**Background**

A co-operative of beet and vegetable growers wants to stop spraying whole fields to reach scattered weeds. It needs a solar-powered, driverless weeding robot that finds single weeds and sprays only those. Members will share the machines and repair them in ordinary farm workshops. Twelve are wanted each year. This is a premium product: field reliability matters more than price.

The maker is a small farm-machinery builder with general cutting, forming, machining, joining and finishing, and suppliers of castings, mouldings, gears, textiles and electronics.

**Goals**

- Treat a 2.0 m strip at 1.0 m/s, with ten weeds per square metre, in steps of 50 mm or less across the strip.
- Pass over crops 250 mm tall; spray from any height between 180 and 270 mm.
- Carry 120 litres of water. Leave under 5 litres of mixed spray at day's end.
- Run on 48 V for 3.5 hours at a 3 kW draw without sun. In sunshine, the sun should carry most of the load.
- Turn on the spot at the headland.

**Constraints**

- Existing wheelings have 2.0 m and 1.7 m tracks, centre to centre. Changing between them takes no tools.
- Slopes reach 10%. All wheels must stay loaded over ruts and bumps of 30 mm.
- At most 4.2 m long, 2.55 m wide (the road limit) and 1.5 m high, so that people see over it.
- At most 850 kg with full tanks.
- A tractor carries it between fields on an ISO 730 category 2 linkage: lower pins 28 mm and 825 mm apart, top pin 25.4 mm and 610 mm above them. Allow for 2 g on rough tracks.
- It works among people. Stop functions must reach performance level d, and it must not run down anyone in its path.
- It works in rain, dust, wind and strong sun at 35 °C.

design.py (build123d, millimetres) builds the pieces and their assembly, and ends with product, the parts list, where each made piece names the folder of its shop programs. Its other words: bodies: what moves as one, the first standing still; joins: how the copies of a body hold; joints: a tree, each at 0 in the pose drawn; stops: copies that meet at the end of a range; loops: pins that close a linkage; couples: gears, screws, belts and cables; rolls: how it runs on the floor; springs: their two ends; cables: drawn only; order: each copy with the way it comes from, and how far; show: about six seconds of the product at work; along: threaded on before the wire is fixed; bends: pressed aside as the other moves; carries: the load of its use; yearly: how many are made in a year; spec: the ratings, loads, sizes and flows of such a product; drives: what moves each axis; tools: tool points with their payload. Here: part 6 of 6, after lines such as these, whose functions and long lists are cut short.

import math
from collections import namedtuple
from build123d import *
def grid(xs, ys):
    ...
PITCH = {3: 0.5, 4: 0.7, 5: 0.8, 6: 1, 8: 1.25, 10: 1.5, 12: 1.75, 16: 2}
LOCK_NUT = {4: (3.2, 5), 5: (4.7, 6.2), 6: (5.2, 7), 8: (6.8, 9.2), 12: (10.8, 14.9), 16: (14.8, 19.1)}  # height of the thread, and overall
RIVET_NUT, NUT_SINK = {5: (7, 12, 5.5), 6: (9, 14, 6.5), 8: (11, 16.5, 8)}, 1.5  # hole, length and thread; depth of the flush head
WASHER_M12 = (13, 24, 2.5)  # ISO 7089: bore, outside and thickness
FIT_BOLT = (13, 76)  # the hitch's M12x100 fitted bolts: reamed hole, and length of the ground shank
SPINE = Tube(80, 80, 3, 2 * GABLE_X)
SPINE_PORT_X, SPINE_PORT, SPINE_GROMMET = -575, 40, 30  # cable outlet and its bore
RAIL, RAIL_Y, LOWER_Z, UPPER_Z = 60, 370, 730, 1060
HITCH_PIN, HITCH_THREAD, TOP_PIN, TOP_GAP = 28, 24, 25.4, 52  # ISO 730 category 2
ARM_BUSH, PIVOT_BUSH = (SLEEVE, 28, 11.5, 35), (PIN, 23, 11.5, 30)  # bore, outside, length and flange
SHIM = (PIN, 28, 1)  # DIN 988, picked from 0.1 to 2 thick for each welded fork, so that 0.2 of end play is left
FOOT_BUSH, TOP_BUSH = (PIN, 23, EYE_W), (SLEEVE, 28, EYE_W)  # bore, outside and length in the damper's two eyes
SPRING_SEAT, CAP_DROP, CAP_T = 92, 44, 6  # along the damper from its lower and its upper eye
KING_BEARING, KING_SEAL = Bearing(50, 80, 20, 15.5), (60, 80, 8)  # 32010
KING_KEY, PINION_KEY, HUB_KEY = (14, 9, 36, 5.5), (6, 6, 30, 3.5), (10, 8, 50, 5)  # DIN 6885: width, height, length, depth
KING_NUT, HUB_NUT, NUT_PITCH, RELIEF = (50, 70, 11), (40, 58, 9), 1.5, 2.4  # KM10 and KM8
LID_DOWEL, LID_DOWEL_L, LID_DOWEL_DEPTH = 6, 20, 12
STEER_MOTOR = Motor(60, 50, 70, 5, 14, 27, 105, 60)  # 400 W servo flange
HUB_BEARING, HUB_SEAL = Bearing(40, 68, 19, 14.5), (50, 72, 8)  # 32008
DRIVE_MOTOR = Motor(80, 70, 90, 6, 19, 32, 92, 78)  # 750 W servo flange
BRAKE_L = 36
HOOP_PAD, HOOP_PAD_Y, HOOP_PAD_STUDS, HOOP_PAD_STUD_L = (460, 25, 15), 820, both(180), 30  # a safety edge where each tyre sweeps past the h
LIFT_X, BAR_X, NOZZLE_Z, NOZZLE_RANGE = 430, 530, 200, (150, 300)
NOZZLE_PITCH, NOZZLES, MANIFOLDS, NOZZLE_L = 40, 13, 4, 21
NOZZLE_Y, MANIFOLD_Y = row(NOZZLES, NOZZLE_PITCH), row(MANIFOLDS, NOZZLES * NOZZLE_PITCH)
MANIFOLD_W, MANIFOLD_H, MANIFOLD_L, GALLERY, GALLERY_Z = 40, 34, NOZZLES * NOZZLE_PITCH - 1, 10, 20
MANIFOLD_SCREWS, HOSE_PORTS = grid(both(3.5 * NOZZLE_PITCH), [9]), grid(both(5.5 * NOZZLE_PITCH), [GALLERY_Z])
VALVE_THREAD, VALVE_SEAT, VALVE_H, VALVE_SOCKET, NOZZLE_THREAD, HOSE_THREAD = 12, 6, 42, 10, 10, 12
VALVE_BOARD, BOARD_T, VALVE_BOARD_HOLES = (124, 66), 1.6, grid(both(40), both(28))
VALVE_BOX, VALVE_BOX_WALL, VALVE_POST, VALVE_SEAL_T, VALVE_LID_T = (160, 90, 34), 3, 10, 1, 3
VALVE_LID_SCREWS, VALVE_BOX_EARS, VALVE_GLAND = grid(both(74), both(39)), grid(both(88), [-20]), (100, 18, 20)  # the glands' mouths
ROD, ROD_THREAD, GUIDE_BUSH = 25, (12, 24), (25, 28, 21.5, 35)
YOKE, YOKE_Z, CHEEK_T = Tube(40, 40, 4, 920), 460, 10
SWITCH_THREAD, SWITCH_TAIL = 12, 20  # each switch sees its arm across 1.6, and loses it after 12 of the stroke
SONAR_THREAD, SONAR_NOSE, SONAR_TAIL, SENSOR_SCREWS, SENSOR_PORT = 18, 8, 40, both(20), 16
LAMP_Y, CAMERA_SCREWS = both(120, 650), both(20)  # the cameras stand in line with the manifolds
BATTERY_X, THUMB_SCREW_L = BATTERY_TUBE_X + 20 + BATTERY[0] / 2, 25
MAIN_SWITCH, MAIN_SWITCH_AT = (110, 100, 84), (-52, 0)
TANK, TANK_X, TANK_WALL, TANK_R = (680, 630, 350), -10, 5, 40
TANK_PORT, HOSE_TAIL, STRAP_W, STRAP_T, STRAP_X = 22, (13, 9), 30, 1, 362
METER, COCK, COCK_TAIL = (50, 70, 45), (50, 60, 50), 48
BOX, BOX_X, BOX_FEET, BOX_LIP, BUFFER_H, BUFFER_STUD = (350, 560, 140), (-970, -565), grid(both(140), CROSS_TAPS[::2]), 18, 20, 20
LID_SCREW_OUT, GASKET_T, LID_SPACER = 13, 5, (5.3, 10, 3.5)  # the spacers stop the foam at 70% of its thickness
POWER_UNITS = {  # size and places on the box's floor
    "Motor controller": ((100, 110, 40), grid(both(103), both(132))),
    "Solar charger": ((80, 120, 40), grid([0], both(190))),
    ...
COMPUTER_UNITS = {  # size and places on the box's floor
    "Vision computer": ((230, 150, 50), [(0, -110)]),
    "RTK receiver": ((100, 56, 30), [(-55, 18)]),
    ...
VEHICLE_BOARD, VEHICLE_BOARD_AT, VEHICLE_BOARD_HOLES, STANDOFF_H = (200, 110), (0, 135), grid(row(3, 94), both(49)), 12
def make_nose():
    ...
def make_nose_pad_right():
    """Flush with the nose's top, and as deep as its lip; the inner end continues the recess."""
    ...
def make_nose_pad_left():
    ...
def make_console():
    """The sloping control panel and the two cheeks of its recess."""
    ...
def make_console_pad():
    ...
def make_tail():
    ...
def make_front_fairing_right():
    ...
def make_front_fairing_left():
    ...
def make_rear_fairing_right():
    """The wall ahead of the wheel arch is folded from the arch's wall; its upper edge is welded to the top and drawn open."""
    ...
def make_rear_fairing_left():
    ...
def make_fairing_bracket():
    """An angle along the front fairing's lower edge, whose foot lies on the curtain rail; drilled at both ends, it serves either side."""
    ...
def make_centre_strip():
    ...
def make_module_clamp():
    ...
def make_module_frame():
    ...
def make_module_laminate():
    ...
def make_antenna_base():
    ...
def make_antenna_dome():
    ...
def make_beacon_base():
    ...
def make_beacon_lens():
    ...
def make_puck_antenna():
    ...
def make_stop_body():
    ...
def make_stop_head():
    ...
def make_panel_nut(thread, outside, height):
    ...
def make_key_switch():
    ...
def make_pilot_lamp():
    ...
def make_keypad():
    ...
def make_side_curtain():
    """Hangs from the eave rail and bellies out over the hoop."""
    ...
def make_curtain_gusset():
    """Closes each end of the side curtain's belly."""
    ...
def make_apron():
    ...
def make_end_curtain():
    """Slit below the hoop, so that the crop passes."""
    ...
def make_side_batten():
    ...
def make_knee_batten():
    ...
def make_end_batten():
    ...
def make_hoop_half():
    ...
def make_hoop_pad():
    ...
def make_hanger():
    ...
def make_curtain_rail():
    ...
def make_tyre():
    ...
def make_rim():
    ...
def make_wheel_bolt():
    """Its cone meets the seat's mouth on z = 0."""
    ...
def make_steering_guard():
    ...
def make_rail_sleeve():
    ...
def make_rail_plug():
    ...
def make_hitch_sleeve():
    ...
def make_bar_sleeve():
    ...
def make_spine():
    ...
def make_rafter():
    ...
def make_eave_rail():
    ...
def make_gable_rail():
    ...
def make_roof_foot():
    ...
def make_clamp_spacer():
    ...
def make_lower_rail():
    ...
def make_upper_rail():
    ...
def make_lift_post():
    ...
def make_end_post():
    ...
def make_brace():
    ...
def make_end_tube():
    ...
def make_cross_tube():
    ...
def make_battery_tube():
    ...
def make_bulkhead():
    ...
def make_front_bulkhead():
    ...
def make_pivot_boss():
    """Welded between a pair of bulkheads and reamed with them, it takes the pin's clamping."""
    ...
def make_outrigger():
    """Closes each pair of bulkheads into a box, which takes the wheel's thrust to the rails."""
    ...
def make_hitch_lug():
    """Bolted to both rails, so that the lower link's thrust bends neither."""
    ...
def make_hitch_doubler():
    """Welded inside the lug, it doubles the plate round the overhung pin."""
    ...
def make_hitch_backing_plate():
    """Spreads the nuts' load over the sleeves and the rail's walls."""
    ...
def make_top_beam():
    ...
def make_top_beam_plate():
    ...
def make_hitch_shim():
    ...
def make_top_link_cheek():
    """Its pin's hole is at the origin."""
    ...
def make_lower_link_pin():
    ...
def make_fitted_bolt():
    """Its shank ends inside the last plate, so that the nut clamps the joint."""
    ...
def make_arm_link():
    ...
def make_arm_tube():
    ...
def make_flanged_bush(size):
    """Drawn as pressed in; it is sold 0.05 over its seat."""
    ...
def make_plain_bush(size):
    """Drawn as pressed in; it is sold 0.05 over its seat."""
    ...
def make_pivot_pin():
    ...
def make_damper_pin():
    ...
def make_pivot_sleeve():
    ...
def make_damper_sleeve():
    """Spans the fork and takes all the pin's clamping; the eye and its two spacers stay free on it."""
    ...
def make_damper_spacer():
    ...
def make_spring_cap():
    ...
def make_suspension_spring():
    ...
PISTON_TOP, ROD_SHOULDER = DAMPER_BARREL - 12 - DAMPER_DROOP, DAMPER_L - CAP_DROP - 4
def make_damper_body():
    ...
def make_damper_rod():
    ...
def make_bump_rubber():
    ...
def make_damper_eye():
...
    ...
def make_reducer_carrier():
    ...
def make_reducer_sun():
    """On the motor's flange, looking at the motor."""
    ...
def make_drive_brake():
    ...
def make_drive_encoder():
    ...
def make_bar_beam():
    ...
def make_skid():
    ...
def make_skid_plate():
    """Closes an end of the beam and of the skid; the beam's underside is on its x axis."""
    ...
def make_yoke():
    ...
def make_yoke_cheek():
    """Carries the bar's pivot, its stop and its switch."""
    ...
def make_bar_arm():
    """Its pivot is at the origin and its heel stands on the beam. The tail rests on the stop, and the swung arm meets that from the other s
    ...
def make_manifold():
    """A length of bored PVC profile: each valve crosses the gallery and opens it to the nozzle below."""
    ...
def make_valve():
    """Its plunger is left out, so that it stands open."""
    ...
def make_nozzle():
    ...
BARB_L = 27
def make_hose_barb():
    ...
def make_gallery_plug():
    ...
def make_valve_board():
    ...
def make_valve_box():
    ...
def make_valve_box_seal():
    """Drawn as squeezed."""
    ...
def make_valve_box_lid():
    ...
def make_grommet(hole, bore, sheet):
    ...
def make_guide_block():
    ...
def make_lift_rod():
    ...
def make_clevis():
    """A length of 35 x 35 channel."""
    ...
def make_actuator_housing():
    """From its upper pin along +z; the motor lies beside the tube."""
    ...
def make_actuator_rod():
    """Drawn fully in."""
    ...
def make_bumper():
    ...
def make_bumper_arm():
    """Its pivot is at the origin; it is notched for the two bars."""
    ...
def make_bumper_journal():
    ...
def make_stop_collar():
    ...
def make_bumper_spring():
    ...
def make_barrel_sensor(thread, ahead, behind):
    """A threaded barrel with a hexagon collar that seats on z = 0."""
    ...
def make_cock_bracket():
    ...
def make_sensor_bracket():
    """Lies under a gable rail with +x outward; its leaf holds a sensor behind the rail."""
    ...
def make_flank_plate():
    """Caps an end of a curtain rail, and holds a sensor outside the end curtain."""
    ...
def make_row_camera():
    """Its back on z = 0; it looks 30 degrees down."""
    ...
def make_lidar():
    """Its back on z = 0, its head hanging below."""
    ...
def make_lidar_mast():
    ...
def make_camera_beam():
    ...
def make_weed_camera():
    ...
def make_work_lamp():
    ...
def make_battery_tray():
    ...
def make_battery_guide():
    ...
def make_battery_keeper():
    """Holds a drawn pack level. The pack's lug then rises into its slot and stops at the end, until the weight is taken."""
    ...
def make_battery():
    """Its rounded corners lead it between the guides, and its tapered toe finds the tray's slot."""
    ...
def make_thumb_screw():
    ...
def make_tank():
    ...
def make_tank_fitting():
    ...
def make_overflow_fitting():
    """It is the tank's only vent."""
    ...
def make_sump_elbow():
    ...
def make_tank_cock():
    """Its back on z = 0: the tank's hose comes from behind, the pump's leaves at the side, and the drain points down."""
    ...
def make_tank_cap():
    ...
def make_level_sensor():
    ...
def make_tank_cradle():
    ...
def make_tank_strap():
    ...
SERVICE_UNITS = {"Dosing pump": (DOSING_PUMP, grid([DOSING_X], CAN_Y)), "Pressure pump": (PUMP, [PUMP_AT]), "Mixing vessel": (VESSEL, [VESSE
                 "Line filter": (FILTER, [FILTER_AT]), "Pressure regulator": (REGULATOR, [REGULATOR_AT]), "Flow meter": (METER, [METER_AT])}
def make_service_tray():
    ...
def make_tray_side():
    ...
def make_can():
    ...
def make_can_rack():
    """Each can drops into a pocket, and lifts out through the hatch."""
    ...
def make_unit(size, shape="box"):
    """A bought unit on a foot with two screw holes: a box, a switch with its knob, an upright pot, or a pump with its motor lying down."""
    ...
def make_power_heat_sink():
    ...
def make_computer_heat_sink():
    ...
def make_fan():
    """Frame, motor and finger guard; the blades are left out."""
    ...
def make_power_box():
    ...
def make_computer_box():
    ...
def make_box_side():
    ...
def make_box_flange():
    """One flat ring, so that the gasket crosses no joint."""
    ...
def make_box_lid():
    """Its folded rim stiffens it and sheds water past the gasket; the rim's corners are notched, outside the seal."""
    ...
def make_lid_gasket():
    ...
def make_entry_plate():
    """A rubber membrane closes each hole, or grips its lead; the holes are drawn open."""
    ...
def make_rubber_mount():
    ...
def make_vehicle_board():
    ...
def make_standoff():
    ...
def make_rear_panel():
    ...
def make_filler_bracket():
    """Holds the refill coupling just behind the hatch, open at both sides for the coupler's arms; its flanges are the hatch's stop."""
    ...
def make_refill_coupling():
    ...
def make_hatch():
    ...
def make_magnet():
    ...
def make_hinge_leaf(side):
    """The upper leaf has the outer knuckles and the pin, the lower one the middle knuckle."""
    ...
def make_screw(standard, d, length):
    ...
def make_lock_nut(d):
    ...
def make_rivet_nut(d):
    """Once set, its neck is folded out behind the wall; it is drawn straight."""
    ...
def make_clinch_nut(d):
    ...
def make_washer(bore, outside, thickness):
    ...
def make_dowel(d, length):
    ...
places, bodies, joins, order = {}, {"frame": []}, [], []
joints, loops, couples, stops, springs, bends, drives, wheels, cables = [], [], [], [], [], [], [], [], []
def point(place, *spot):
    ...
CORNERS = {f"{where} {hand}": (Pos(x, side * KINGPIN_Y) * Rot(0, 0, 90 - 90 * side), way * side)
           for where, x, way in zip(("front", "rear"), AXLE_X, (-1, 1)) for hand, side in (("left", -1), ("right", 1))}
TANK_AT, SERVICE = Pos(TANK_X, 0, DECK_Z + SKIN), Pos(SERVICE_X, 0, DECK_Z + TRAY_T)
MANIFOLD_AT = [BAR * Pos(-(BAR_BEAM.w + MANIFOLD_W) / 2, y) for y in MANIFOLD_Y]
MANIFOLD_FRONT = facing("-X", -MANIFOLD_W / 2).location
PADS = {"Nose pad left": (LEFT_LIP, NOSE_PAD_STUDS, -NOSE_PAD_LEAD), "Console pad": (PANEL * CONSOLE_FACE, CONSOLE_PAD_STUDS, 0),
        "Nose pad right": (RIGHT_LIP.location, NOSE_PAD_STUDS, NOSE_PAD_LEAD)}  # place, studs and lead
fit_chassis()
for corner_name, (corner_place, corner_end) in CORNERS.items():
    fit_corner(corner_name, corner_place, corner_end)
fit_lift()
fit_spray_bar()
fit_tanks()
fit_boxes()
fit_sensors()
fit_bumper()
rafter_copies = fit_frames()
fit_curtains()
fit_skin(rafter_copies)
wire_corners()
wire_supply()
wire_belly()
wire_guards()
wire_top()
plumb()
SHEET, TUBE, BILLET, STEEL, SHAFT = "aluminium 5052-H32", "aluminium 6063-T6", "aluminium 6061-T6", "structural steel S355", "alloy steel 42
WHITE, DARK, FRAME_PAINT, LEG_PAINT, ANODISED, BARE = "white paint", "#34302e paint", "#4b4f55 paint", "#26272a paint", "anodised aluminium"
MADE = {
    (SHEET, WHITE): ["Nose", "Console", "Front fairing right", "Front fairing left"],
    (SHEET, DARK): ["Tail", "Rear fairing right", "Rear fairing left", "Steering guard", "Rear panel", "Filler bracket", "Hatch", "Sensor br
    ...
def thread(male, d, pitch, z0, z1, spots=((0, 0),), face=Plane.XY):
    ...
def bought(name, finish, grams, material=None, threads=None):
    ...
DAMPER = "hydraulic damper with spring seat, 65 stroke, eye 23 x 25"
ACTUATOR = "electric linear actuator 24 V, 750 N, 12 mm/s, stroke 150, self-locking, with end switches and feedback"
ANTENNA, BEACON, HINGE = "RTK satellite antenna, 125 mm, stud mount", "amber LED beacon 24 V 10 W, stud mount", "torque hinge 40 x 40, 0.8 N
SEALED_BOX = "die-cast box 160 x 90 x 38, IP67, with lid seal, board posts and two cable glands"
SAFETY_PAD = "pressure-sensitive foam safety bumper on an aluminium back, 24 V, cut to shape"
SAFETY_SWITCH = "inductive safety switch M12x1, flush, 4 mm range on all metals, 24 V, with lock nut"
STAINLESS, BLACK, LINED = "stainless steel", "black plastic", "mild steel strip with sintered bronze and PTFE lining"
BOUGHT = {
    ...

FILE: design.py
    "Damper body": bought(DAMPER, "black paint", 900, STEEL),
    "Damper rod": bought(DAMPER, "chrome", 280, "steel C45", thread(True, 12, 1.25, ROD_SHOULDER + 1, ROD_SHOULDER + CAP_T + 18)),
    "Bump rubber": bought(DAMPER, "black rubber", 25, "rubber NR"),
    "Damper eye": bought("damper rod eye, bore 28, M12x1.25", "zinc steel", 170, "steel C45", thread(False, 12, 1.25, CAP_T - CAP_DROP, CAP_T - CAP_DROP + 17)),
    "Lower link pin": bought("lower link pin, category 2, 28 mm, M24x1.5", "zinc steel", 470, SHAFT, thread(True, HITCH_THREAD, 1.5, -44, -4)),
    **{f"Lock nut M{d}": bought(f"prevailing-torque nut ISO7040 M{d}, full height, class 10", "zinc steel", grams, "bolt steel 23MnB4", thread(False, d, PITCH[d], 0, LOCK_NUT[d][0]))
       for d, grams in ((12, 18), (16, 38))},
    "Link pin nut": bought("hexagon nut M24x1.5", "zinc steel", 100, None, thread(False, HITCH_THREAD, 1.5, 0, 19)),
    "Fitted bolt M12x100": bought("hexagon fitted bolt M12x100, ground shank 13 x 76, class 10.9", "zinc steel", 117, SHAFT, thread(True, 12, PITCH[12], -100, -FIT_BOLT[1])),
    "Actuator housing": bought(ACTUATOR, BARE, 780, BILLET),
    "Actuator rod": bought(ACTUATOR, "chrome", 320, "stainless steel 304"),
    "Valve": bought("cartridge solenoid valve 24 V 2 W, normally closed, 4 ms, with FKM seals and a sealed socket, IP67", BLACK, 55, "stainless steel 316", thread(True, VALVE_THREAD, 1, -7, 0)),
    "Nozzle": bought("flat-fan spray nozzle 30 degrees, 0.09 l/min at 3 bar, M10x1, with swivel tip and FKM seal", "#e8c31e plastic", 4, "acetal (POM)", thread(True, NOZZLE_THREAD, 1, -5.5, 0)),
    "Hose barb": bought("hose fitting M12x1.5 with FKM O-ring, push-lock tail for 8 mm hose", STAINLESS, 20, "stainless steel 316", thread(True, HOSE_THREAD, 1.5, -9, 0)),
    "Gallery plug": bought("taper screw plug DIN906 M12x1.5", STAINLESS, 5, "stainless steel 316", thread(True, HOSE_THREAD, 1.5, -7, 0)),
    "Valve box": bought(SEALED_BOX, "grey paint", 290, "aluminium A380", thread(False, 3, 0.5, VALVE_POST, VALVE_POST - 7, VALVE_BOARD_HOLES)
                        + thread(False, 4, 0.7, VALVE_BOX[2], VALVE_BOX[2] - 12, VALVE_LID_SCREWS)),
    "Valve box seal": bought(SEALED_BOX, "black rubber", 3, "rubber FKM"),
    "Valve box lid": bought(SEALED_BOX, "grey paint", 115, "aluminium A380"),
    "Spine grommet": bought("rubber grommet for a 40 mm hole, bore 30", "black rubber", 5, "rubber EPDM"),
    "Kingpin plug": bought("rubber collar bush 20 x 30", "black rubber", 10, "rubber EPDM"),
    "Weed camera": bought("colour machine-vision camera 12 V 3 W, GigE, in an IP67 case", BLACK, 380, BILLET, thread(False, 5, 0.8, 0, 13, grid([0], CAMERA_SCREWS))),
    "Work lamp": bought("LED lamp bar 24 V 20 W, IP67", BARE, 420, BILLET, thread(False, 5, 0.8, 0, 13, grid([0], CAMERA_SCREWS))),
    "Row camera": bought("row camera 12 V 3 W, GigE, IP67", BLACK, 300, BILLET, thread(False, 5, 0.8, 0, 10, grid([0], SENSOR_SCREWS))),
    "Lidar": bought("outdoor safety lidar 24 V 8 W, protective field 4 m, two safety outputs, IP67", "#e0b81e paint", 1150, BILLET, thread(False, 5, 0.8, 0, 10, grid([0], SENSOR_SCREWS))),
    **{name: bought(SAFETY_PAD, "black rubber" if name == "Console pad" else "white plastic", 450 if name == "Console pad" else 800, None, thread(True, 4, 0.7, -10, 0, grid(studs, [0])))
       for name, (_, studs, _) in PADS.items()},
    "Hoop pad": bought("pressure-sensitive safety edge 25 x 15 x 460 on an aluminium rail, 24 V, IP67", "black rubber", 190, None,
                       thread(True, 4, 0.7, -HOOP_PAD_STUD_L, 0, grid(HOOP_PAD_STUDS, [0]))),
    "Ultrasonic sensor": bought("ultrasonic safety sensor M18x1, 24 V, 2.5 m, two safety outputs, IP67", "chrome", 60, None, thread(True, SONAR_THREAD, 1, -SONAR_NOSE, 0)),
    "Bumper switch": bought(SAFETY_SWITCH, "chrome", 50, None, thread(True, SWITCH_THREAD, 1, -RAIL, 0)),
    "Bar switch": bought("short " + SAFETY_SWITCH, "chrome", 20, None, thread(True, SWITCH_THREAD, 1, -CHEEK_T, 0)),
    "Lid spacer": bought("spacer ring 5.3 x 10 x 3.5", STAINLESS, 1.6, "stainless steel 304"),
    "Curtain washer": bought("large washer ISO7093 M5", STAINLESS, 1.5, "stainless steel 304"),
    "Battery": bought("lithium-ion battery 48 V 75 Ah in a steel case, with protection board, thermistor, fuse and keyed socket", STAINLESS, 20000, "stainless steel 304"),
    "Thumb screw": bought("knurled thumb screw DIN464 M8x25", STAINLESS, 58, "stainless steel 303", thread(True, 8, 1.25, -THUMB_SCREW_L, 0)),
    "Tank fitting": bought("spin-weld tank fitting with push-lock tail for 13 mm hose", BLACK, 14, "HDPE"),
    "Sump elbow": bought("spin-weld tank elbow with push-lock tail for 13 mm hose", BLACK, 18, "HDPE"),
    "Overflow fitting": bought("spin-weld tank elbow with push-lock tail for 32 mm hose", BLACK, 38, "HDPE"),
    "Tank cock": bought("three-way ball valve, panel mount, tails for 13 mm hose: to pump, shut, drain", BLACK, 190, "PP", thread(False, 5, 0.8, 0, 10, grid([0], SENSOR_SCREWS))),
    "Flow meter": bought("flow meter 24 V, 0.05 to 6 l/min, with non-return valve and a tee on its outlet", BLACK, 220, "PP"),
    "Tank cap": bought("spin-weld tank neck 100 mm with sealed cap", BLACK, 140, "HDPE"),
    "Level sensor": bought("tank level sensor 300 mm, 24 V, M22x1.5", STAINLESS, 160, "stainless steel 316", thread(True, TANK_PORT, 1.5, -14, 0)),
    "Concentrate can": bought("canister 2.5 l with suction cap", "#e9e6d8 plastic", 180, "HDPE"),
    "Dosing pump": bought("dosing pump 24 V 8 W, 5 bar, with non-return valve", BLACK, 350),
    "Pressure pump": bought("diaphragm pump 24 V 60 W, 4 bar, 5 l/min, with strainer", BLACK, 2300),
    "Mixing vessel": bought("mixing vessel 1 l, 6 bar", "#e9e6d8 plastic", 450, "PP"),
    "Line filter": bought("line filter 100 mesh, 6 bar", "#2f62b0 plastic", 220, "PP"),
    "Pressure regulator": bought("back-pressure regulator 3 bar with pressure sensor", BLACK, 300, "PP"),
    "Refill coupling": bought("dry-break cam coupling 1 inch, flanged", BLACK, 130, "PP"),
    "Hinge upper leaf": bought(HINGE, "black paint", 22, "zinc"),
    "Hinge lower leaf": bought(HINGE, "black paint", 16, "zinc"),
    "Magnet": {"bought": "MAGNET 10x2"},
    "Motor controller": bought("two-channel brushless servo controller 48 V, 2 x 50 A peak, CAN, with separately fed brake output, cooled through its base", BARE, 650, BILLET),
    "Solar charger": bought("MPPT solar charger 100 V in, 48 V 15 A out, cooled through its base", "#2f62b0 paint", 600, BILLET),
    "Fuse block": bought("bus bar block 58 V, with a 350 A fuse, four fused ways of 20 A and a return bar", BLACK, 600),
    "Drive fuse block": bought("bus bar block 58 V 350 A, four ways with bolt-down fuses of 80 A", BLACK, 300),
    "Precharge relay": bought("relay 60 V DC 10 A with a 5 A fuse, coil 24 V", BLACK, 45),
    "Precharge resistor": bought("wire-wound resistor 22 ohm, 100 J pulse, in an aluminium case", BARE, 40, BILLET),
    "Contactor": bought("DC contactor 48 V 250 A, 400 A for a minute, coil 24 V with economiser, with mirror contact", BLACK, 480),
    "Stop relay": bought("power relay 24 V 40 A with force-guided contacts, coil 24 V", BLACK, 45),
    "Fuse box": bought("blade fuse box 32 V 40 A, 6 ways", BLACK, 60),
    "Main switch": bought("enclosed lockable DC isolator: battery poles 58 V 350 A, two solar poles 150 V 25 A, IP66", "grey plastic", 900, "PC"),
    "Safety controller": bought("safety controller 24 V 6 W, PL d, 40 inputs, two pulsed outputs of 2 A with contactor feedback, CAN", "#e0b81e plastic", 450, "PC"),
    "Fan": bought("fan 120 x 25, 24 V 8 W, 50 l/s, IP68, with finger guard", BLACK, 220, "PBT-GF30"),
    "Converter 24 V": bought("DC converter 48 V to 24 V 25 A with enable input, cooled through its base", BARE, 480, BILLET),
    "Converter 12 V": bought("DC converter 48 V to 12 V 10 A with enable input, cooled through its base", BARE, 300, BILLET),
    "Vision computer": bought("vision computer 12 V 60 W with GigE switch, cooled through its base", "black paint", 2100, BILLET),
    "RTK receiver": bought("dual-antenna RTK receiver 12 V 3 W", BARE, 220, BILLET),
    "Modem": bought("LTE and WiFi router 12 V 5 W", BARE, 180, BILLET),
    "Inertial unit": bought("inertial measurement unit 12 V, CAN", "orange paint", 50, BILLET),
    "Entry plate": bought("cable entry plate, 22 membranes with strain relief, IP65", "grey plastic", 155, "PA6"),
    "Rubber mount": bought("rubber buffer mount 30 x 20 M8, stud and tapped hole", "black rubber", 42, None,
                           thread(True, 8, 1.25, -BUFFER_STUD, 0) + thread(False, 8, 1.25, BUFFER_H, BUFFER_H - 9)),
    **{f"Rivet nut M{d}": bought(f"blind rivet nut M{d}, countersunk head, sheet 1.5-4.5", STAINLESS, {5: 1.8, 6: 3.3, 8: 4.9}[d], "stainless steel 304",
                                 thread(False, d, PITCH[d], threaded - length, -length)) for d, (_, length, threaded) in RIVET_NUT.items()},
    "Standoff": bought("hexagon standoff M3 x 12, male and female", "brass", 2.5, "brass C360", thread(True, 3, 0.5, -6, 0) + thread(False, 3, 0.5, STANDOFF_H, STANDOFF_H - 7)),
}
STANDARDS = {"Cap screw": "ISO4762", "Button screw": "ISO7380", "Countersunk screw": "ISO10642", "Hex bolt": "ISO4017", "Pan screw": "ISO7045",
             "Set screw": "ISO4026", "Tapping screw": "TAPPING", "Lock nut": "ISO10511", "Clinch nut": "CLINCH", "Washer": "ISO7089", "Dowel": "ISO2338"}


def standard(name):
    kind, _, size = name.rpartition(" ")
    return {"bought": f"{STANDARDS[kind]} {size}" + " 10.9" * size.startswith("M12x"), "finish": "zinc steel" if kind in ("Hex bolt", "Washer") else STAINLESS}


def copies(name, piece):
    return [place * piece for place in places[name]]


if __name__ == "__main__":
    assembly = Compound(children=[
        *copies("Lower rail", make_lower_rail()),  # Lower rail
        *copies("Rail sleeve", make_rail_sleeve()),  # Rail sleeve
        *copies("Rail plug", make_rail_plug()),  # Rail plug
        *copies("Hitch sleeve", make_hitch_sleeve()),  # Hitch sleeve
        *copies("Battery tube", make_battery_tube()),  # Battery tube
        *copies("Cross tube", make_cross_tube()),  # Cross tube
        *copies("Rivet nut M8", make_rivet_nut(8)),  # Rivet nut M8
        *copies("End tube", make_end_tube()),  # End tube
        *copies("Front bulkhead", make_front_bulkhead()),  # Front bulkhead
        *copies("Bulkhead", make_bulkhead()),  # Bulkhead
        *copies("Battery tray", make_battery_tray()),  # Battery tray
        *copies("Battery guide", make_battery_guide()),  # Battery guide
        *copies("Battery keeper", make_battery_keeper()),  # Battery keeper
        *copies("Tank cradle", make_tank_cradle()),  # Tank cradle
        *copies("Lift post", make_lift_post()),  # Lift post
        *copies("End post", make_end_post()),  # End post
        *copies("Rivet nut M5", make_rivet_nut(5)),  # Rivet nut M5
        *copies("Brace", make_brace()),  # Brace
        *copies("Upper rail", make_upper_rail()),  # Upper rail
        *copies("Outrigger", make_outrigger()),  # Outrigger
        *copies("Pivot boss", make_pivot_boss()),  # Pivot boss
        *copies("Top beam", make_top_beam()),  # Top beam
        *copies("Top beam plate", make_top_beam_plate()),  # Top beam plate
        *copies("Top link cheek", make_top_link_cheek()),  # Top link cheek
        *copies("Hitch lug", make_hitch_lug()),  # Hitch lug
        *copies("Hitch doubler", make_hitch_doubler()),  # Hitch doubler
        *copies("Hitch backing plate", make_hitch_backing_plate()),  # Hitch backing plate
        *copies("Hitch shim", make_hitch_shim()),  # Hitch shim
        *copies("Lock nut M12", make_lock_nut(12)),  # Lock nut M12
        *copies("Fitted bolt M12x100", make_fitted_bolt()),  # Fitted bolt M12x100
        *copies("Hex bolt M12x100", make_screw("ISO4017", 12, 100)),  # Hex bolt M12x100
        *copies("Lower link pin", make_lower_link_pin()),  # Lower link pin
        *copies("Link pin nut", make_panel_nut(HITCH_THREAD, 36, 19)),  # Link pin nut
        *copies("Arm tube", make_arm_tube()),  # Arm tube
        *copies("Arm link", make_arm_link()),  # Arm link
        *copies("Arm bush", make_flanged_bush(ARM_BUSH)),  # Arm bush
        *copies("Pivot sleeve", make_pivot_sleeve()),  # Pivot sleeve
        *copies("Pivot bush", make_flanged_bush(PIVOT_BUSH)),  # Pivot bush
        *copies("Shim ring", make_washer(*SHIM)),  # Shim ring
        *copies("Pivot pin", make_pivot_pin()),  # Pivot pin
        *copies("Washer M16", make_washer(17, 30, 3)),  # Washer M16
        *copies("Lock nut M16", make_lock_nut(16)),  # Lock nut M16
        *copies("Damper body", make_damper_body()),  # Damper body
        *copies("Damper rod", make_damper_rod()),  # Damper rod
        *copies("Bump rubber", make_bump_rubber()),  # Bump rubber
        *copies("Suspension spring", make_suspension_spring()),  # Suspension spring
        *copies("Spring cap", make_spring_cap()),  # Spring cap
        *copies("Damper eye", make_damper_eye()),  # Damper eye
        *copies("Damper foot bush", make_plain_bush(FOOT_BUSH)),  # Damper foot bush
        *copies("Damper top bush", make_plain_bush(TOP_BUSH)),  # Damper top bush
        *copies("Damper sleeve", make_damper_sleeve()),  # Damper sleeve
        *copies("Damper spacer", make_damper_spacer()),  # Damper spacer
        *copies("Damper pin", make_damper_pin()),  # Damper pin
        *copies("Steering housing", make_steering_housing()),  # Steering housing
        *copies("Kingpin bearing cup", make_bearing_cup(KING_BEARING)),  # Kingpin bearing cup
        *copies("Kingpin bearing cone", make_bearing_cone(KING_BEARING)),  # Kingpin bearing cone
        *copies("Kingpin seal", make_shaft_seal(KING_SEAL)),  # Kingpin seal
        *copies("Leg tube", make_leg_tube()),  # Leg tube
        *copies("Leg arm", make_leg_arm()),  # Leg arm
        *copies("Leg plate", make_leg_plate()),  # Leg plate
        *copies("Leg pad", make_leg_pad()),  # Leg pad
        *copies("Leg cap", make_leg_cap()),  # Leg cap
        *copies("Dowel 8x20", make_dowel(8, 20)),  # Dowel 8x20
        *copies("Kingpin", make_kingpin()),  # Kingpin
        *copies("Countersunk screw M8x25", make_screw("ISO10642", 8, 25)),  # Countersunk screw M8x25
        *copies("Hub housing", make_hub_housing()),  # Hub housing
        *copies("Hub bearing cup", make_bearing_cup(HUB_BEARING)),  # Hub bearing cup
        *copies("Hub bearing cone", make_bearing_cone(HUB_BEARING)),  # Hub bearing cone
        *copies("Hub seal", make_shaft_seal(HUB_SEAL)),  # Hub seal
        *copies("Hub", make_hub()),  # Hub
        *copies("Hub nut", make_ring_nut(HUB_NUT)),  # Hub nut
        *copies("Hub key", make_key(HUB_KEY)),  # Hub key
        *copies("Reducer housing", make_reducer_housing()),  # Reducer housing
        *copies("Reducer carrier", make_reducer_carrier()),  # Reducer carrier
        *copies("Reducer sun", make_reducer_sun()),  # Reducer sun
        *copies("Cap screw M8x40", make_screw("ISO4762", 8, 40)),  # Cap screw M8x40
        *copies("Drive stator", make_motor_stator(DRIVE_MOTOR)),  # Drive stator
        *copies("Drive rotor", make_motor_rotor(DRIVE_MOTOR, BRAKE_L + 12)),  # Drive rotor
        *copies("Drive brake", make_drive_brake()),  # Drive brake
        *copies("Drive encoder", make_drive_encoder()),  # Drive encoder
        *copies("Cap screw M6x20", make_screw("ISO4762", 6, 20)),  # Cap screw M6x20
        *copies("Kingpin key", make_key(KING_KEY)),  # Kingpin key
        *copies("Gear case", make_gear_case()),  # Gear case
        *copies("Dowel 6x20", make_dowel(LID_DOWEL, LID_DOWEL_L)),  # Dowel 6x20
        *copies("Countersunk screw M8x20", make_screw("ISO10642", 8, 20)),  # Countersunk screw M8x20
        *copies("Steering gear", make_steering_gear()),  # Steering gear
        *copies("Dowel 12x30", make_dowel(12, 30)),  # Dowel 12x30
        *copies("Kingpin nut", make_ring_nut(KING_NUT)),  # Kingpin nut
        *copies("Gear lid", make_gear_lid()),  # Gear lid
        *copies("Worm housing", make_worm_housing()),  # Worm housing
        *copies("Worm wheel", make_worm_wheel()),  # Worm wheel
        *copies("Worm", make_worm()),  # Worm
        *copies("Steering stator", make_motor_stator(STEER_MOTOR)),  # Steering stator
        *copies("Steering rotor", make_motor_rotor(STEER_MOTOR)),  # Steering rotor
        *copies("Cap screw M5x16", make_screw("ISO4762", 5, 16)),  # Cap screw M5x16
        *copies("Pinion", make_pinion()),  # Pinion
        *copies("Set screw M6x6", make_screw("ISO4026", 6, 6)),  # Set screw M6x6
        *copies("Encoder housing", make_encoder_housing()),  # Encoder housing
        *copies("Encoder sleeve", make_encoder_sleeve()),  # Encoder sleeve
        *copies("Cap screw M4x10", make_screw("ISO4762", 4, 10)),  # Cap screw M4x10
        *copies("Kingpin plug", make_kingpin_plug()),  # Kingpin plug
        *copies("Slip ring housing", make_slip_ring_housing()),  # Slip ring housing
        *copies("Slip ring rotor", make_slip_ring_rotor()),  # Slip ring rotor
        *copies("Steering guard", make_steering_guard()),  # Steering guard
        *copies("Button screw M6x10", make_screw("ISO7380", 6, 10)),  # Button screw M6x10
        *copies("Rim", make_rim()),  # Rim
        *copies("Tyre", make_tyre()),  # Tyre
        *copies("Wheel bolt", make_wheel_bolt()),  # Wheel bolt
        *copies("Tank", make_tank()),  # Tank
        *copies("Tank fitting", make_tank_fitting()),  # Tank fitting
        *copies("Sump elbow", make_sump_elbow()),  # Sump elbow
        *copies("Overflow fitting", make_overflow_fitting()),  # Overflow fitting
        *copies("Tank cap", make_tank_cap()),  # Tank cap
        *copies("Level sensor", make_level_sensor()),  # Level sensor
        *copies("Tank strap", make_tank_strap()),  # Tank strap
        *copies("Cap screw M8x20", make_screw("ISO4762", 8, 20)),  # Cap screw M8x20
        *copies("Service tray", make_service_tray()),  # Service tray
        *copies("Tray side", make_tray_side()),  # Tray side
        *copies("Can rack", make_can_rack()),  # Can rack
        *copies("Clinch nut M4", make_clinch_nut(4)),  # Clinch nut M4
        *copies("Dosing pump", make_unit(SERVICE_UNITS["Dosing pump"][0])),  # Dosing pump
        *copies("Pressure pump", make_unit(SERVICE_UNITS["Pressure pump"][0], "pump")),  # Pressure pump
        *copies("Mixing vessel", make_unit(SERVICE_UNITS["Mixing vessel"][0], "pot")),  # Mixing vessel
        *copies("Line filter", make_unit(SERVICE_UNITS["Line filter"][0], "pot")),  # Line filter
        *copies("Pressure regulator", make_unit(SERVICE_UNITS["Pressure regulator"][0], "pot")),  # Pressure regulator
        *copies("Flow meter", make_unit(METER)),  # Flow meter
        *copies("Cap screw M4x8", make_screw("ISO4762", 4, 8)),  # Cap screw M4x8
        *copies("Concentrate can", make_can()),  # Concentrate can
        *copies("Rear panel", make_rear_panel()),  # Rear panel
        *copies("Filler bracket", make_filler_bracket()),  # Filler bracket
        *copies("Magnet", make_magnet()),  # Magnet
        *copies("Refill coupling", make_refill_coupling()),  # Refill coupling
        *copies("Button screw M5x16", make_screw("ISO7380", 5, 16)),  # Button screw M5x16
        *copies("Lock nut M5", make_lock_nut(5)),  # Lock nut M5
        *copies("Hatch", make_hatch()),  # Hatch
        *copies("Hinge upper leaf", make_hinge_leaf(1)),  # Hinge upper leaf
        *copies("Hinge lower leaf", make_hinge_leaf(-1)),  # Hinge lower leaf
        *copies("Cap screw M4x12", make_screw("ISO4762", 4, 12)),  # Cap screw M4x12
        *copies("Lock nut M4", make_lock_nut(4)),  # Lock nut M4
        *copies("Stop button body", make_stop_body()),  # Stop button body
        *copies("Stop button head", make_stop_head()),  # Stop button head
        *copies("Stop button nut", make_panel_nut(22, 27, 6)),  # Stop button nut
        *copies("Main switch", make_unit(MAIN_SWITCH, "switch")),  # Main switch
        *copies("Rubber mount", make_rubber_mount()),  # Rubber mount
        *copies("Power box", make_power_box()),  # Power box
        *copies("Box side", make_box_side()),  # Box side
        *copies("Box flange", make_box_flange()),  # Box flange
        *copies("Clinch nut M5", make_clinch_nut(5)),  # Clinch nut M5
        *copies("Motor controller", make_unit(POWER_UNITS["Motor controller"][0])),  # Motor controller
        *copies("Solar charger", make_unit(POWER_UNITS["Solar charger"][0])),  # Solar charger
        *copies("Fuse block", make_unit(POWER_UNITS["Fuse block"][0])),  # Fuse block
        *copies("Drive fuse block", make_unit(POWER_UNITS["Drive fuse block"][0])),  # Drive fuse block
        *copies("Precharge relay", make_unit(POWER_UNITS["Precharge relay"][0])),  # Precharge relay
        *copies("Precharge resistor", make_unit(POWER_UNITS["Precharge resistor"][0])),  # Precharge resistor
        *copies("Contactor", make_unit(POWER_UNITS["Contactor"][0])),  # Contactor
        *copies("Stop relay", make_unit(POWER_UNITS["Stop relay"][0])),  # Stop relay
        *copies("Fuse box", make_unit(POWER_UNITS["Fuse box"][0])),  # Fuse box
        *copies("Converter 24 V", make_unit(POWER_UNITS["Converter 24 V"][0])),  # Converter 24 V
        *copies("Converter 12 V", make_unit(POWER_UNITS["Converter 12 V"][0])),  # Converter 12 V
        *copies("Power heat sink", make_power_heat_sink()),  # Power heat sink
        *copies("Fan", make_fan()),  # Fan
        *copies("Cap screw M4x35", make_screw("ISO4762", 4, 35)),  # Cap screw M4x35
        *copies("Entry plate", make_entry_plate()),  # Entry plate
        *copies("Cap screw M8x10", make_screw("ISO4762", 8, 10)),  # Cap screw M8x10
        *copies("Lid gasket", make_lid_gasket()),  # Lid gasket
        *copies("Lid spacer", make_washer(*LID_SPACER)),  # Lid spacer
        *copies("Box lid", make_box_lid()),  # Box lid
        *copies("Button screw M5x10", make_screw("ISO7380", 5, 10)),  # Button screw M5x10
        *copies("Button screw M5x12", make_screw("ISO7380", 5, 12)),  # Button screw M5x12
        *copies("Computer box", make_computer_box()),  # Computer box
        *copies("Vision computer", make_unit(COMPUTER_UNITS["Vision computer"][0])),  # Vision computer
        *copies("RTK receiver", make_unit(COMPUTER_UNITS["RTK receiver"][0])),  # RTK receiver
        *copies("Modem", make_unit(COMPUTER_UNITS["Modem"][0])),  # Modem
        *copies("Inertial unit", make_unit(COMPUTER_UNITS["Inertial unit"][0])),  # Inertial unit
        *copies("Safety controller", make_unit(COMPUTER_UNITS["Safety controller"][0])),  # Safety controller
        *copies("Computer heat sink", make_computer_heat_sink()),  # Computer heat sink
        *copies("Standoff", make_standoff()),  # Standoff
        *copies("Vehicle board", make_vehicle_board()),  # Vehicle board
        *copies("Pan screw M3x6", make_screw("ISO7045", 3, 6)),  # Pan screw M3x6
        *copies("Bar beam", make_bar_beam()),  # Bar beam
        *copies("Skid plate", make_skid_plate()),  # Skid plate
        *copies("Skid", make_skid()),  # Skid
        *copies("Bar arm", make_bar_arm()),  # Bar arm
        *copies("Yoke", make_yoke()),  # Yoke
        *copies("Yoke cheek", make_yoke_cheek()),  # Yoke cheek
        *copies("Bar switch", make_barrel_sensor(SWITCH_THREAD, SWITCH_TAIL, CHEEK_T)),  # Bar switch
        *copies("Bar sleeve", make_bar_sleeve()),  # Bar sleeve
        *copies("Manifold", make_manifold()),  # Manifold
        *copies("Gallery plug", make_gallery_plug()),  # Gallery plug
        *copies("Hose barb", make_hose_barb()),  # Hose barb
        *copies("Nozzle", make_nozzle()),  # Nozzle
        *copies("Valve", make_valve()),  # Valve
        *copies("Valve board", make_valve_board()),  # Valve board
        *copies("Valve box", make_valve_box()),  # Valve box
        *copies("Valve box seal", make_valve_box_seal()),  # Valve box seal
        *copies("Valve box lid", make_valve_box_lid()),  # Valve box lid
        *copies("Cap screw M5x55", make_screw("ISO4762", 5, 55)),  # Cap screw M5x55
        *copies("Clevis", make_clevis()),  # Clevis
        *copies("Hex bolt M8x20", make_screw("ISO4017", 8, 20)),  # Hex bolt M8x20
        *copies("Guide block", make_guide_block()),  # Guide block
        *copies("Guide bush", make_flanged_bush(GUIDE_BUSH)),  # Guide bush
        *copies("Cap screw M8x75", make_screw("ISO4762", 8, 75)),  # Cap screw M8x75
        *copies("Lift rod", make_lift_rod()),  # Lift rod
        *copies("Hex bolt M12x60", make_screw("ISO4017", 12, 60)),  # Hex bolt M12x60
        *copies("Hex bolt M12x50", make_screw("ISO4017", 12, 50)),  # Hex bolt M12x50
        *copies("Cap screw M8x60", make_screw("ISO4762", 8, 60)),  # Cap screw M8x60
        *copies("Actuator housing", make_actuator_housing()),  # Actuator housing
        *copies("Actuator rod", make_actuator_rod()),  # Actuator rod
        *copies("Cap screw M6x45", make_screw("ISO4762", 6, 45)),  # Cap screw M6x45
        *copies("Lock nut M6", make_lock_nut(6)),  # Lock nut M6
        *copies("Camera beam", make_camera_beam()),  # Camera beam
        *copies("Weed camera", make_weed_camera()),  # Weed camera
        *copies("Cap screw M5x12", make_screw("ISO4762", 5, 12)),  # Cap screw M5x12
        *copies("Work lamp", make_work_lamp()),  # Work lamp
        *copies("Lock nut M8", make_lock_nut(8)),  # Lock nut M8
        *copies("Sensor bracket", make_sensor_bracket()),  # Sensor bracket
        *copies("Ultrasonic sensor", make_barrel_sensor(SONAR_THREAD, SONAR_TAIL, SONAR_NOSE)),  # Ultrasonic sensor
        *copies("Row camera", make_row_camera()),  # Row camera
        *copies("Cock bracket", make_cock_bracket()),  # Cock bracket
        *copies("Tank cock", make_tank_cock()),  # Tank cock
        *copies("Lidar mast", make_lidar_mast()),  # Lidar mast
        *copies("Lidar", make_lidar()),  # Lidar
        *copies("Bumper switch", make_barrel_sensor(SWITCH_THREAD, SWITCH_TAIL, RAIL)),  # Bumper switch
        *copies("Bumper", make_bumper()),  # Bumper

        *copies("Bumper arm", make_bumper_arm()),  # Bumper arm
        *copies("Bumper journal", make_bumper_journal()),  # Bumper journal
        *copies("Washer M12", make_washer(*WASHER_M12)),  # Washer M12
        *copies("Cap screw M8x45", make_screw("ISO4762", 8, 45)),  # Cap screw M8x45
        *copies("Cap screw M8x110", make_screw("ISO4762", 8, 110)),  # Cap screw M8x110
        *copies("Bumper spring", make_bumper_spring()),  # Bumper spring
        *copies("Stop collar", make_stop_collar()),  # Stop collar
        *copies("Hoop half", make_hoop_half()),  # Hoop half
        *copies("Hanger", make_hanger()),  # Hanger
        *copies("Curtain rail", make_curtain_rail()),  # Curtain rail
        *copies("Flank plate", make_flank_plate()),  # Flank plate
        *copies("Spine", make_spine()),  # Spine
        *copies("Spine grommet", make_grommet(SPINE_PORT, SPINE_GROMMET, SPINE.wall)),  # Spine grommet
        *copies("Rafter", make_rafter()),  # Rafter
        *copies("Rivet nut M6", make_rivet_nut(6)),  # Rivet nut M6
        *copies("Gable rail", make_gable_rail()),  # Gable rail
        *copies("Eave rail", make_eave_rail()),  # Eave rail
        *copies("Roof foot", make_roof_foot()),  # Roof foot
        *copies("End curtain", make_end_curtain()),  # End curtain
        *copies("End batten", make_end_batten()),  # End batten
        *copies("Tapping screw 4.8x13", make_screw("TAPPING", 4.8, 13)),  # Tapping screw 4.8x13
        *copies("Apron", make_apron()),  # Apron
        *copies("Side curtain", make_side_curtain()),  # Side curtain
        *copies("Curtain gusset", make_curtain_gusset()),  # Curtain gusset
        *copies("Side batten", make_side_batten()),  # Side batten
        *copies("Knee batten", make_knee_batten()),  # Knee batten
        *copies("Hoop pad", make_hoop_pad()),  # Hoop pad
        *copies("Curtain washer", make_washer(5.3, 15, 1.2)),  # Curtain washer
        *copies("Module frame", make_module_frame()),  # Module frame
        *copies("Module laminate", make_module_laminate()),  # Module laminate
        *copies("Fairing bracket", make_fairing_bracket()),  # Fairing bracket
        *copies("Front fairing right", make_front_fairing_right()),  # Front fairing right
        *copies("Rear fairing right", make_rear_fairing_right()),  # Rear fairing right
        *copies("Front fairing left", make_front_fairing_left()),  # Front fairing left
        *copies("Rear fairing left", make_rear_fairing_left()),  # Rear fairing left
        *copies("Nose", make_nose()),  # Nose
        *copies("Console", make_console()),  # Console
        *copies("Keypad", make_keypad()),  # Keypad
        *copies("Key switch", make_key_switch()),  # Key switch
        *copies("Key switch nut", make_panel_nut(12, 15, 3)),  # Key switch nut
        *copies("Pilot lamp", make_pilot_lamp()),  # Pilot lamp
        *copies("Pilot lamp nut", make_panel_nut(8, 11, 2)),  # Pilot lamp nut
        *copies("Nose pad left", make_nose_pad_left()),  # Nose pad left
        *copies("Console pad", make_console_pad()),  # Console pad
        *copies("Nose pad right", make_nose_pad_right()),  # Nose pad right
        *copies("Tail", make_tail()),  # Tail
        *copies("Clamp spacer", make_clamp_spacer()),  # Clamp spacer
        *copies("Module clamp", make_module_clamp()),  # Module clamp
        *copies("Countersunk screw M6x25", make_screw("ISO10642", 6, 25)),  # Countersunk screw M6x25
        *copies("Countersunk screw M6x55", make_screw("ISO10642", 6, 55)),  # Countersunk screw M6x55
        *copies("Centre strip", make_centre_strip()),  # Centre strip
        *copies("Antenna base", make_antenna_base()),  # Antenna base
        *copies("Antenna dome", make_antenna_dome()),  # Antenna dome
        *copies("Beacon base", make_beacon_base()),  # Beacon base
        *copies("Beacon lens", make_beacon_lens()),  # Beacon lens
        *copies("Puck antenna", make_puck_antenna()),  # Puck antenna
        *copies("Battery", make_battery()),  # Battery
        *copies("Thumb screw", make_thumb_screw()),  # Thumb screw
    ])

PIECES = {name: {"folder": name.lower().replace(" ", "_"), "material": material, "finish": finish} for (material, finish), names in MADE.items() for name in names}
product = {
    "name": "Solar spot-spraying field robot",
    "yearly": 12,
    "pieces": {name: PIECES.get(name) or BOUGHT.get(name) or standard(name) for name in places},
    "bodies": bodies,
    "joins": joins,
    "joints": joints,
    "loops": loops,
    "couples": couples,
    "stops": stops,
    "springs": springs,
    "bends": bends,
    "drives": drives,
    "rolls": {"along": [-1, 0, 0], "wheels": wheels},
    "tools": [{"on": "Bar beam-1", "at": [BAR_X - MANIFOLD_W, 0, NOZZLE_Z], "payload_kg": 1}, {"on": "Tank-1", "at": point(TANK_AT, 0, 0, TANK[2] / 2), "payload_kg": 120}],
    "carries": [{"on": ["Tank cradle-1"], "newtons": 1200}],
    "cables": cables,
    "order": order,
    "show": [
        {"move": {"lift": NOZZLE_RANGE[0] - NOZZLE_Z}, "seconds": 0.5},
        {"light": True, "seconds": 0.3},
        {"move": {"roll": 1500}, "seconds": 1.8, "steady": True},
        {"move": {"lift": NOZZLE_RANGE[1] - NOZZLE_Z}, "seconds": 0.7},
        {"move": {name + " steering": -180 * end for name, (_, end) in CORNERS.items()}, "seconds": 1.5},
        {"move": {name + " steering": 0 for name in CORNERS}, "seconds": 1.2},
    ],
    "spec": {"size": [3750, 2450, 1300], "grams": 630000, "volts": 48, "watts": 3000, "run_hours": 3.5,
             "flows": [{"of": "water", "bar": 3, "in": point(MANIFOLD_AT[0] * MANIFOLD_FRONT, *HOSE_PORTS[1], BARB_L - 2),
                        "out": point(MANIFOLD_AT[0], 0, NOZZLE_Y[0], 6 - NOZZLE_L), "bore": 1.5}]},
}
